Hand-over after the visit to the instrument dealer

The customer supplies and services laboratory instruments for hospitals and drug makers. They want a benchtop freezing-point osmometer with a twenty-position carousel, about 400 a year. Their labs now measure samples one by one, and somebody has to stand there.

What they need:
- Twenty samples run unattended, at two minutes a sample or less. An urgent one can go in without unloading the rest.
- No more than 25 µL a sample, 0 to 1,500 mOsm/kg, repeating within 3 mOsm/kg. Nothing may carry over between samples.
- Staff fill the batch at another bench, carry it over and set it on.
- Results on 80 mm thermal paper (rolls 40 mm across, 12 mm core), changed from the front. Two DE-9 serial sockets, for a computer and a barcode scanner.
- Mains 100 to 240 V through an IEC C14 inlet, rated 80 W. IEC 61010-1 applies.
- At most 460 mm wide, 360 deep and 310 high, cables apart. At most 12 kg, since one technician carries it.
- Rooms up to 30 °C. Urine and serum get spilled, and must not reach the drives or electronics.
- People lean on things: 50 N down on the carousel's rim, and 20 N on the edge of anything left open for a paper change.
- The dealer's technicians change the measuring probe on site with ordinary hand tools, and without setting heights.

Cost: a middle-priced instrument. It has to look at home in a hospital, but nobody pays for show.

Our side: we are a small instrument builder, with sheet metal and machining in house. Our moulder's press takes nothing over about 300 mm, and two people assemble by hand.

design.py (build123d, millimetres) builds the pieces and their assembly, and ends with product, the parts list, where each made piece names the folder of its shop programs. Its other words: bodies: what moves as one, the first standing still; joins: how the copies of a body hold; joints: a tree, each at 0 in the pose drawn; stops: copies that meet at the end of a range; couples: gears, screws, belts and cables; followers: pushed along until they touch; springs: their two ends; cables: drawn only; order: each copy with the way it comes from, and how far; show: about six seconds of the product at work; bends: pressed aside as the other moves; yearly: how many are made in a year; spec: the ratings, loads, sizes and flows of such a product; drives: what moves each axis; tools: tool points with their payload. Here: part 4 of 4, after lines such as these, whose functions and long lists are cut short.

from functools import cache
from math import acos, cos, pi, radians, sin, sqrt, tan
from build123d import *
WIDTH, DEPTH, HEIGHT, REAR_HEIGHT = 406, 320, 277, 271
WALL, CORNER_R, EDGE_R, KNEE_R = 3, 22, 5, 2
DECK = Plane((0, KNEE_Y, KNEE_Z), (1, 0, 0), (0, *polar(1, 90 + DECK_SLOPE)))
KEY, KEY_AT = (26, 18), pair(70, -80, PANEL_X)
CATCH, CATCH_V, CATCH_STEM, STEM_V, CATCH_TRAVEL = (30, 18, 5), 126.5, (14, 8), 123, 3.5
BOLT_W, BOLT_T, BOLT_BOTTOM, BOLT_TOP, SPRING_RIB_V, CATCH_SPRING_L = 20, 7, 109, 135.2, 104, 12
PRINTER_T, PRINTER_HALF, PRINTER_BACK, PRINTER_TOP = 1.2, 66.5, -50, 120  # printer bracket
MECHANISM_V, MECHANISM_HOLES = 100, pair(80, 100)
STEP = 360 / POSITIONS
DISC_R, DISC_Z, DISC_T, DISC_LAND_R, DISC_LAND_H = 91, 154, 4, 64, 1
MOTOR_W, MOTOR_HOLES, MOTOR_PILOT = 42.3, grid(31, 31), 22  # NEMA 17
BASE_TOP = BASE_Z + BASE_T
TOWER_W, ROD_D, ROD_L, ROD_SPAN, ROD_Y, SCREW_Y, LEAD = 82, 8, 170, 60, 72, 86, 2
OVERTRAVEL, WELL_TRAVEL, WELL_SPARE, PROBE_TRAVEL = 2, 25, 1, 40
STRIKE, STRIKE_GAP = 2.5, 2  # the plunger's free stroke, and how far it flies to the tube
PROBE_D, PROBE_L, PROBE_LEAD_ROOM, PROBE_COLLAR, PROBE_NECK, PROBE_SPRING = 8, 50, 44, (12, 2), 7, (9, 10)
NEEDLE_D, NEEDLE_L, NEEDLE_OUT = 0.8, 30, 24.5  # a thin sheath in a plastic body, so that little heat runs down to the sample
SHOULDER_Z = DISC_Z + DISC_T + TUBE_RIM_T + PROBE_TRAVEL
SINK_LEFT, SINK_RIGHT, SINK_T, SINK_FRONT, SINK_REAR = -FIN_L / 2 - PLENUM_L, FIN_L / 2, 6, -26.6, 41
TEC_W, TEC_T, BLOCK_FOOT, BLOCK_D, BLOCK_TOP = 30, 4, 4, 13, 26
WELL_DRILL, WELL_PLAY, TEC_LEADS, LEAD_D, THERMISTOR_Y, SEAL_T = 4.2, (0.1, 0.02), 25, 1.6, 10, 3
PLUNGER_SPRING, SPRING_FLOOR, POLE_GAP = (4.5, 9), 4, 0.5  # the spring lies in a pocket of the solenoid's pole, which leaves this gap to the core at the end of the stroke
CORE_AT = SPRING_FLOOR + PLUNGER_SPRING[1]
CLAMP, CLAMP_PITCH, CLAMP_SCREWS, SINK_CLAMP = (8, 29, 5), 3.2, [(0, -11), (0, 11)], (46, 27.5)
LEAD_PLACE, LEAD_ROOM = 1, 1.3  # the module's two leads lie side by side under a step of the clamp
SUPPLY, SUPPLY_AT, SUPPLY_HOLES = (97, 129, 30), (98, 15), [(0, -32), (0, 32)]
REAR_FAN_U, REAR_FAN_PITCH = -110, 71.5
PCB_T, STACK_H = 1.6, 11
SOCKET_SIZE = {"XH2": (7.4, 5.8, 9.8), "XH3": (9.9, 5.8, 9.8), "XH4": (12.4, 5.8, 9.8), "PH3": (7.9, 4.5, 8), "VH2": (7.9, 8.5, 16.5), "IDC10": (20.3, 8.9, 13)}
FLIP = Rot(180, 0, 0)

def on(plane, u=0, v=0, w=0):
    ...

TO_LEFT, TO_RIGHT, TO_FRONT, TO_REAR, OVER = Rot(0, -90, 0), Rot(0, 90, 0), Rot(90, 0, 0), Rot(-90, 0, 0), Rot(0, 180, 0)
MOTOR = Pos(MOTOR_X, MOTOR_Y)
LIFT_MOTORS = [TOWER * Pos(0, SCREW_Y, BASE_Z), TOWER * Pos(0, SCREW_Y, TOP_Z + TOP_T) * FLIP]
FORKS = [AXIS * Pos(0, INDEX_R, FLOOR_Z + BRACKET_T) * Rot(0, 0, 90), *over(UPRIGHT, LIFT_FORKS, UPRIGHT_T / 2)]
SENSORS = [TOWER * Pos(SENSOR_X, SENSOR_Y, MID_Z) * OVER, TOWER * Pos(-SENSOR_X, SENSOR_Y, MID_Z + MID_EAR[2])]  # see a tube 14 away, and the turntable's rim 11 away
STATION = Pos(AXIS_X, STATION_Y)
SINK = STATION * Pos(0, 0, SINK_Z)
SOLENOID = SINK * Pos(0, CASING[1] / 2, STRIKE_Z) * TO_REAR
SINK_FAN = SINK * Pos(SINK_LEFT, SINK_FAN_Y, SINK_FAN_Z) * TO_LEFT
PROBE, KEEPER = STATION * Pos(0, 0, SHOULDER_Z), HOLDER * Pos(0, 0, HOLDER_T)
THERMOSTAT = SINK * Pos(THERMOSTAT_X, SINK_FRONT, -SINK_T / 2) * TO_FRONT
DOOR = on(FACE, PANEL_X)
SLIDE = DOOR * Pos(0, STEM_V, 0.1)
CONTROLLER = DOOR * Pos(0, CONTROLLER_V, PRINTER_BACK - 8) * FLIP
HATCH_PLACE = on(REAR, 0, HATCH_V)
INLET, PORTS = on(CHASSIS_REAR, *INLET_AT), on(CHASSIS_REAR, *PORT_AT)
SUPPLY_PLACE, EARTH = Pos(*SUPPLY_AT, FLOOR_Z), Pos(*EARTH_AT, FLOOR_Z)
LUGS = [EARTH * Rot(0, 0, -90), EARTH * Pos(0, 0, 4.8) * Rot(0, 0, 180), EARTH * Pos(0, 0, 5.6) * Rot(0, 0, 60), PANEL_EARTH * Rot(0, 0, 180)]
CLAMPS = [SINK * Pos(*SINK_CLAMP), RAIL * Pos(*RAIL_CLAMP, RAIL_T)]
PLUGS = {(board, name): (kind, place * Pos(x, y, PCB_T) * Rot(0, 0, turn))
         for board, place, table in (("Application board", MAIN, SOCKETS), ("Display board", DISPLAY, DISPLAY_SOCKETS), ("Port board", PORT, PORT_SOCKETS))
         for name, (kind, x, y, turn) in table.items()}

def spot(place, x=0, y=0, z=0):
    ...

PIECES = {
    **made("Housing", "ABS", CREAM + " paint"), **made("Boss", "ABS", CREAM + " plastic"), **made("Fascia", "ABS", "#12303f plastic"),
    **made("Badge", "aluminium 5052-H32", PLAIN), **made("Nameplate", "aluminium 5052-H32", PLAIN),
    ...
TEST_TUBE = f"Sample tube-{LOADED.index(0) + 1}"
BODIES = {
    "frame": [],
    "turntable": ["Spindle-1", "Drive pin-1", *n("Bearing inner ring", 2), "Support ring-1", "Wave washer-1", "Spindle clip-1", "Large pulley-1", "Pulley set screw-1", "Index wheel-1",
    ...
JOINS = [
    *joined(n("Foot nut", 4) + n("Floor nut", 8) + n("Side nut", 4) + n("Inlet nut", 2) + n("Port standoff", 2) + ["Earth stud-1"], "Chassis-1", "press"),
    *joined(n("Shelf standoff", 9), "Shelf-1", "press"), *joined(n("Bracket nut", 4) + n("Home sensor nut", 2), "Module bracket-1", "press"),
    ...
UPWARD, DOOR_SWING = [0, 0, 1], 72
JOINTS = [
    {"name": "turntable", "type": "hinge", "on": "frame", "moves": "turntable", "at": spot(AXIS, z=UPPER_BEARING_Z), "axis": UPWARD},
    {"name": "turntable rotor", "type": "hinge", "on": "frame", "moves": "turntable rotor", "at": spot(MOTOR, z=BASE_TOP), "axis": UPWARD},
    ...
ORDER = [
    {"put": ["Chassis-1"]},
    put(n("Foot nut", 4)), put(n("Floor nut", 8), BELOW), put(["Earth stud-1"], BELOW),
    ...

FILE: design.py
def cable(d, colour, start, *way_points, end, body="frame", carried=0):
    """Leaves one place along its z axis and enters another against it; a way point is a point, or a place to pass along z. The first may ride on a moving body."""
    stations = [start, *way_points, end * FLIP]
    points = [station.position if isinstance(station, Location) else Vector(station) for station in stations]
    headings = [Plane(station).z_dir if isinstance(station, Location) else ((points[k] - points[k - 1]).normalized() + (points[k + 1] - points[k]).normalized()).normalized()
                for k, station in enumerate(stations)]
    return {"d": d, "finish": colour + " plastic",
            "through": [[body if k <= carried else "frame", [round(c, 2) for c in point], [round(c, 3) for c in heading]] for k, (point, heading) in enumerate(zip(points, headings))]}


def cores(count, d, pitch, colour, start, *way_points, end):
    """A ribbon; pitch is the step from core to core."""
    steps = [Vector(pitch) * (k - (count - 1) / 2) for k in range(count)]
    return [cable(d, colour, Pos(step) * start, *[step + point for point in way_points], end=Pos(step) * end) for step in steps]


def plug(name, board="Application board", x=0):
    kind, place = PLUGS[board, name]
    return place * Pos(x, 0, SOCKET_SIZE[kind][2])


def clamped(clamp, place, z=1.3):
    """The way through a clamp; its places count from the front."""
    return [CLAMPS[clamp] * Pos(x, (place - 2) * CLAMP_PITCH, z) * TO_RIGHT for x in (-CLAMP[0] / 2, CLAMP[0] / 2)]


def clamped_lead(side):
    """The way of one of the module's leads through both clamps."""
    return [point for clamp in (0, 1) for point in clamped(clamp, LEAD_PLACE + side / 4, LEAD_ROOM / 2)]


def on_sink(*points):
    return [spot(SINK, *point) for point in points]


def module_lead(side):
    return SINK * Pos(TEC_W / 2, side * TEC_LEADS / 2, TEC_T / 2) * TO_RIGHT


def thermostat_lead(side):
    return THERMOSTAT * Pos(20, side * 1.7, 2) * TO_RIGHT


def lug(k):
    return LUGS[k] * Pos(15, 0, 1.8) * TO_RIGHT

def terminal(k):
    """On the supply, from the right: L, N, earth, 0 V twice, 12 V twice."""
    return SUPPLY_PLACE * Pos(9.5 * (3 - k), SUPPLY[1] / 2 - 7, 17) * TO_REAR


def inlet_tab(u, v=0):
    return INLET * Pos(u, v, -36) * FLIP


def motor_socket(place, length):
    return place * Pos(MOTOR_W / 2 + 5, 0, 5 - length) * TO_RIGHT


# Rails
#   Mains, 100 to 240 V, 2 A: inlet with switch, fuses and filter, to the supply. Earth: inlet to the chassis stud, and on to the supply and the rear panel.
#   12 V, 8.5 A: supply to the application board (VH plug). With everything on at once it would give 8.2 A, and it gives 4 A while a sample cools.
#     The firmware keeps printing, moves and knocks apart, so 5.5 A is the most. Five fused branches:
#     motors 1.7 A (fuse 2.5 A), cooler 3 A (4 A), solenoid and heat sink fan 1.4 A (2 A), printer 1.5 A (2 A), 5 V converter, rear fan and sensors 0.6 A (1 A).
#   5 V, 0.7 A: step-down converter on the application board.
#   2.5 V, 1 mA: regulator on the application board, for the two thermistor bridges and as their converters' reference.
# Loads and inputs, each on the plug of its name
#   Motors: a dual chopping H-bridge and a four-core cable each; both phases count.
#     Turntable 1 A a phase (0.9 A from the rail, 8 W in the motor) for the half second of an index, and 0.47 A (1.8 W) to hold.
#     Well 0.7 A a phase (0.6 A from the rail) and probe 0.3 A (0.2 A) while they move. The lead screws lock themselves, so at rest these two are off, and there is no brake.
#   Thermoelectric module 3 A, in series with the thermostat on the heat sink; solenoid 1 A; heat sink fan 0.35 A: low-side switches with diodes, two cores each.
#   Rear fan 0.15 A: runs whenever the supply is on.
#   Home sensors, 5 V on XH plugs, and tube and turntable sensors, 12 V on PH plugs: inputs of the processor, three-core cables. The turntable's home sensor also confirms each index;
#     its offset from the station is taught and stored.
#   Sample and block thermistors: a 24-bit converter and a screened cable each.
#   The cables of the well are clamped on the heat sink and on the rail, with a loop between; the probe's is potted in its body and clamped on the rail.
#   Display and keys, 5 V: ribbon and two tails. Serial ports, 5 V: ribbon. Printer, 12 V 1.5 A: four-core cable, and a flex to its head and motor.
#   The leads of display, printer, rear fan and rear panel's earth have service loops: the housing can be lifted clear, and the panel laid down, while they are plugged.
#   The right key, or taking the turntable off, clears a latch that puts all three motor drivers to sleep without the processor. The mains switch cuts everything.
CABLES = [
    cable(2, "brown", inlet_tab(-4), (135, 96, 49), end=terminal(0)),
    cable(2, "blue", inlet_tab(6), (125, 96, 49), end=terminal(1)),
    cable(2, "green and yellow", inlet_tab(-17), (158, 84, 51), (159, 72, 41), end=lug(0)),
    cable(2, "green and yellow", lug(1), (124, 101, 38), (109, 92, 45), end=terminal(2)),
    cable(2, "green and yellow", lug(2), (176, 126, 44), (185, 130, 76), (188, 106, 106), (188, 66, 112), (181, 52, 112), (174, 66, 112), (173, 120, 113), end=lug(3)),
    cable(2, "black", terminal(4), (92, 108, 50), (106, 131, 74), (118, 135, 102), (121, 123, 114), end=plug("supply", x=2)),
    cable(2, "red", terminal(5), (85, 108, 50), (101, 131, 74), (114, 134, 102), (117, 123, 113), end=plug("supply", x=-2)),
    cable(3.2, "grey", motor_socket(MOTOR * Pos(0, 0, BASE_TOP) * FLIP, 40), (26, -33, 106), (39, -18, 106), end=plug("turntable motor")),
    cable(3.2, "grey", motor_socket(LIFT_MOTORS[0], 28), (-20, 74, 44), (6, 38, 78), (14, 21, 101), (30, 13, 109), end=plug("well motor")),
    cable(3.2, "grey", motor_socket(LIFT_MOTORS[1], 28), (-28, 82, 238), (-10, 52, 180), (24, 30, 128), end=plug("probe motor")),
    cable(LEAD_D, "red", module_lead(-1), *on_sink((23, -13, 1.8), (29, -20, 1.5), (30, -27, 1)), end=thermostat_lead(1), body="well", carried=4),
    cable(LEAD_D, "red", thermostat_lead(-1), *on_sink((32, -29, -3.5), (37, -27, 1.2), (36, -18, 1.5), (31, 4, 1.2), (33, 19, 2)), *clamped_lead(-1),
          (34, 69, 126), (42, 59, 113), end=plug("cooler", x=-2), body="well", carried=7),
    cable(LEAD_D, "black", module_lead(1), *on_sink((23, 13.5, 1.6), (32, 22, 0.9)), *clamped_lead(1),
          (34, 71, 124), (42, 63, 112), end=plug("cooler", x=2), body="well", carried=4),
    cable(3, "black", SOLENOID * Pos(6, 4.5, 6) * TO_RIGHT, *clamped(0, 4), *clamped(1, 3), (37, 78, 118), end=plug("solenoid"), body="well", carried=2),
    cable(3, "black", SINK_FAN * Pos(8, -20, 10) * TO_FRONT, *on_sink((SINK_LEFT - 4, -32, -12), (SINK_LEFT + 10, -29, -12), (28, -28.6, -12), (43, -29.2, -5), (46, -25.5, 1.7), (44, -14, 1.7), (36, 4, 1.6), (35.5, 15, 1.6)),
          *clamped(0, 0), *clamped(1, 0), (42, 68, 132), (52, 74, 116), end=plug("sink fan"), body="well", carried=10),
    cable(3, "white", SINK * Pos(TEC_W / 2 + 5, THERMISTOR_Y, TEC_T + BLOCK_FOOT / 2) * TO_RIGHT, *on_sink((28, 15, 5.5), (33, 24.5, 3.8)), *clamped(0, 2), *clamped(1, 2), (43, 82, 128), (49, 89, 114),
          end=plug("block thermistor"), body="well", carried=4),
    cable(3, "white", PROBE * Pos(0, 0, PROBE_L - PROBE_LEAD_ROOM), PROBE * Pos(0, 0, PROBE_L), (-76, 28, 264), (-56, 38, 256), (-22, 84, 160),
          *clamped(1, 4), end=plug("probe"), body="probe tip", carried=3),
    cable(3, "grey", FORKS[0] * Pos(0, -3, 2) * TO_FRONT, (-50, -34, 33), (-6, -28, 36), (0, -12, 38), (12, 2, 70), (26, -2, 110), (60, -8, 116), (92, -11, 108), end=plug("turntable home")),
    cable(3, "grey", FORKS[1] * Pos(12.5, 0, 2) * TO_RIGHT, (-26, 102, 84), (8, 46, 100), (34, 22, 114), (62, 10, 118), (92, 3, 108), end=plug("well home")),
    cable(3, "grey", FORKS[2] * Pos(12.5, 0, 2) * TO_RIGHT, (-26, 102, 190), (12, 58, 154), (56, 40, 133), (92, 17, 111), end=plug("probe home")),
    cable(3, "black", SENSORS[1] * Pos(-5.5, 3, 3.5) * TO_LEFT, (-136, 62, 152), (-136, 116, 140), (-86, 132, 136), (0, 118, 142), (62, 80, 138), (94, 46, 120), end=plug("turntable sensor")),
    cable(3, "black", SENSORS[0] * Pos(-5.5, 3, 3.5) * TO_LEFT, (-16, 44, 142), (20, 39, 138), (60, 34, 120), (92, 29, 109), end=plug("tube sensor")),
    cable(3, "black", HATCH_PLACE * Pos(REAR_FAN_U + 28, -40, -12) * TO_FRONT, (88, 128, 120), (108, 96, 122), (112, 72, 120), (101, 62, 118), (88, 76, 118), (81, 104, 112), end=plug("rear fan")),
    *cores(10, 1, (1.27, 0, 0), "grey", plug("main", "Port board"), (62, 124, 48), (66, 128, 66), (84, 130, 96), (95, 122, 106), end=plug("ports")),
    *cores(10, 1, (1.27, 0, 0), "grey", plug("main", "Display board"), (113, -56, 77), (120, -40, 90), (128, -18, 104), (135, 20, 106), (135, 88, 106), (135, 94, 110), (135, 88, 114),
           (135, 14, 114), (135, 8, 118), (135, 14, 122), (135, 96, 122), (135, 111, 114), end=plug("display")),
    *[cable(0.5, "grey", on(DECK, u, v) * FLIP, spot(on(DECK, u, v, -20)), spot(on(DECK, u, v + 6.5, -29)), end=plug(key, "Display board"))
      for (u, v), key in zip(KEY_AT, ("left key", "right key"))],
    cable(3.2, "grey", CONTROLLER * Pos(28, 12, PCB_T + 9.8), (146, 98, 186), (160, 104, 206), (172, 104, 190), (170, 96, 150), (166, 70, 126), (166, 20, 118), (163, 2, 116), (152, 2, 114), (149, 20, 114),
          (152, 96, 114), end=plug("printer")),
    cable(0.5, "#c8852a", DOOR * Pos(0, MECHANISM_V - 8, PRINTER_BACK) * FLIP, spot(DOOR, 0, 90, -62), spot(DOOR, 0, 82, -69), end=CONTROLLER * Pos(0, -20, PCB_T + 3)),
]

product = {
    "name": "Multi-sample osmometer",
    "yearly": 400,
    "pieces": PIECES,
    "bodies": BODIES,
    "joins": JOINS,
    "joints": JOINTS,
    # Both lifts work 1 to 2 short of their stops. With a tube in the well, the tube stops the impactor.
    "stops": [{"joint": "well lift", "at": -OVERTRAVEL, "between": ["Carriage-1", "Module base-1"]}, {"joint": "well lift", "at": WELL_TRAVEL + WELL_SPARE, "between": ["Ball bushing-1", "Stop collar-1"]},
              {"joint": "probe lift", "at": -PROBE_TRAVEL - OVERTRAVEL, "between": ["Carriage-2", "Middle plate-1"]}, {"joint": "probe lift", "at": OVERTRAVEL, "between": ["Carriage-2", "Top plate-1"]},
              {"joint": "probe give", "at": 0, "between": ["Probe body-1", "Probe holder-1"]}, {"joint": "tube", "at": 0, "between": [TEST_TUBE, "Turntable-1"]},
              {"joint": "impactor", "at": 0, "between": ["Plunger-1", "Plunger bracket-1"]}, {"joint": "impactor", "at": STRIKE, "between": ["Plunger-1", "Solenoid-1"]},
              {"joint": "catch", "at": 0, "between": ["Catch-1", "Printer door-1"]}, {"joint": "catch", "at": CATCH_TRAVEL, "between": ["Catch-1", "Printer door-1"]},
              {"joint": "printer door", "at": 0, "between": ["Printer door-1", "Door frame-1"]}, {"joint": "printer door", "at": DOOR_SWING, "between": ["Printer door-1", "Door frame-1"]}],
    "couples": [{"follows": "turntable rotor", "drive": "turntable", "between": ["Small pulley-1", "Large pulley-1"], "belt": "Belt-1"},
                {"follows": "well rotor", "drive": "well lift", "ratio": -360 / LEAD, "between": ["Lift rotor-1", "Lead nut-1"]},
                {"follows": "probe rotor", "drive": "probe lift", "ratio": -360 / LEAD, "between": ["Lift rotor-2", "Lead nut-2"]}],
    "followers": [{"joint": "tube", "between": [TEST_TUBE, "Cold block-1"], "toward": -1}, {"joint": "probe give", "between": ["Probe body-1", TEST_TUBE], "toward": -1}],
    # Turntable: 0.15 N m running, 0.3 holding, times 4. Well: 0.06 and 0.13 N m on a lead of 2 at an efficiency of 0.3; the probe's driver gives 0.3 A, so 0.026 and 0.056 N m.
    "drives": [{"joint": "turntable", "by": ["Turntable stator-1", "Turntable rotor-1"], "rated": 0.5, "peak": 1.1, "speed": 36, "brake": False},
               {"joint": "well lift", "by": ["Lift stator-1", "Lift rotor-1"], "rated": 40, "peak": 100, "speed": 15, "brake": False},
               {"joint": "probe lift", "by": ["Lift stator-2", "Lift rotor-2"], "rated": 20, "peak": 50, "speed": 20, "brake": False},
               {"joint": "impactor", "by": ["Solenoid-1", "Plunger-1"], "rated": 2, "peak": 3, "speed": 100, "brake": False}],
    "tools": [{"on": "Turntable-1", "at": spot(STATION, z=DISC_Z + DISC_T), "payload_kg": 0.01},
              {"on": "Sample thermistor-1", "at": spot(STATION, z=SHOULDER_Z - NEEDLE_OUT), "payload_kg": 0.001}],
    "springs": [{"copy": "Plunger spring-1", "from": ["well", spot(SOLENOID, z=SPRING_FLOOR)], "to": ["impactor", spot(SOLENOID, z=CORE_AT)]},
                {"copy": "Probe spring-1", "from": ["probe", spot(KEEPER, z=PROBE_COLLAR[1] + PROBE_SPRING[1])], "to": ["probe tip", spot(KEEPER, z=PROBE_COLLAR[1])]},
                {"copy": "Catch spring-1", "from": ["door", spot(SLIDE, 0, SPRING_RIB_V - STEM_V, -WALL - 0.25 - BOLT_T / 2)],
                 "to": ["catch", spot(SLIDE, 0, SPRING_RIB_V + CATCH_SPRING_L - STEM_V, -WALL - 0.25 - BOLT_T / 2)]}],
    "bends": [["Wiper ring-1", "Sample thermistor-1"]],
    "cables": CABLES,
    "order": ORDER,
    # One test: turn past the sensor to find the tubes, close well and probe on one, strike, withdraw, wipe the probe, and index the next.
    "show": [{"move": {"turntable": -360}, "seconds": 2.5}, {"move": {"well lift": WELL_TRAVEL}, "seconds": 0.8}, {"move": {"probe lift": -PROBE_TRAVEL}, "seconds": 0.8},
             {"move": {"impactor": STRIKE_GAP}, "seconds": 0.15}, {"move": {"impactor": 0}, "seconds": 0.15}, {"move": {"probe lift": 0, "well lift": 0}, "seconds": 0.9},
             {"move": {"turntable": -360 - STEP / 2}, "seconds": 0.3}, {"move": {"probe lift": -21}, "seconds": 0.4}, {"move": {"probe lift": 0}, "seconds": 0.4},
             {"move": {"turntable": -360 - STEP}, "seconds": 0.3}],
    "spec": {"size": [WIDTH, DEPTH, HEIGHT], "grams": 10000, "volts": 230, "watts": 80},
}
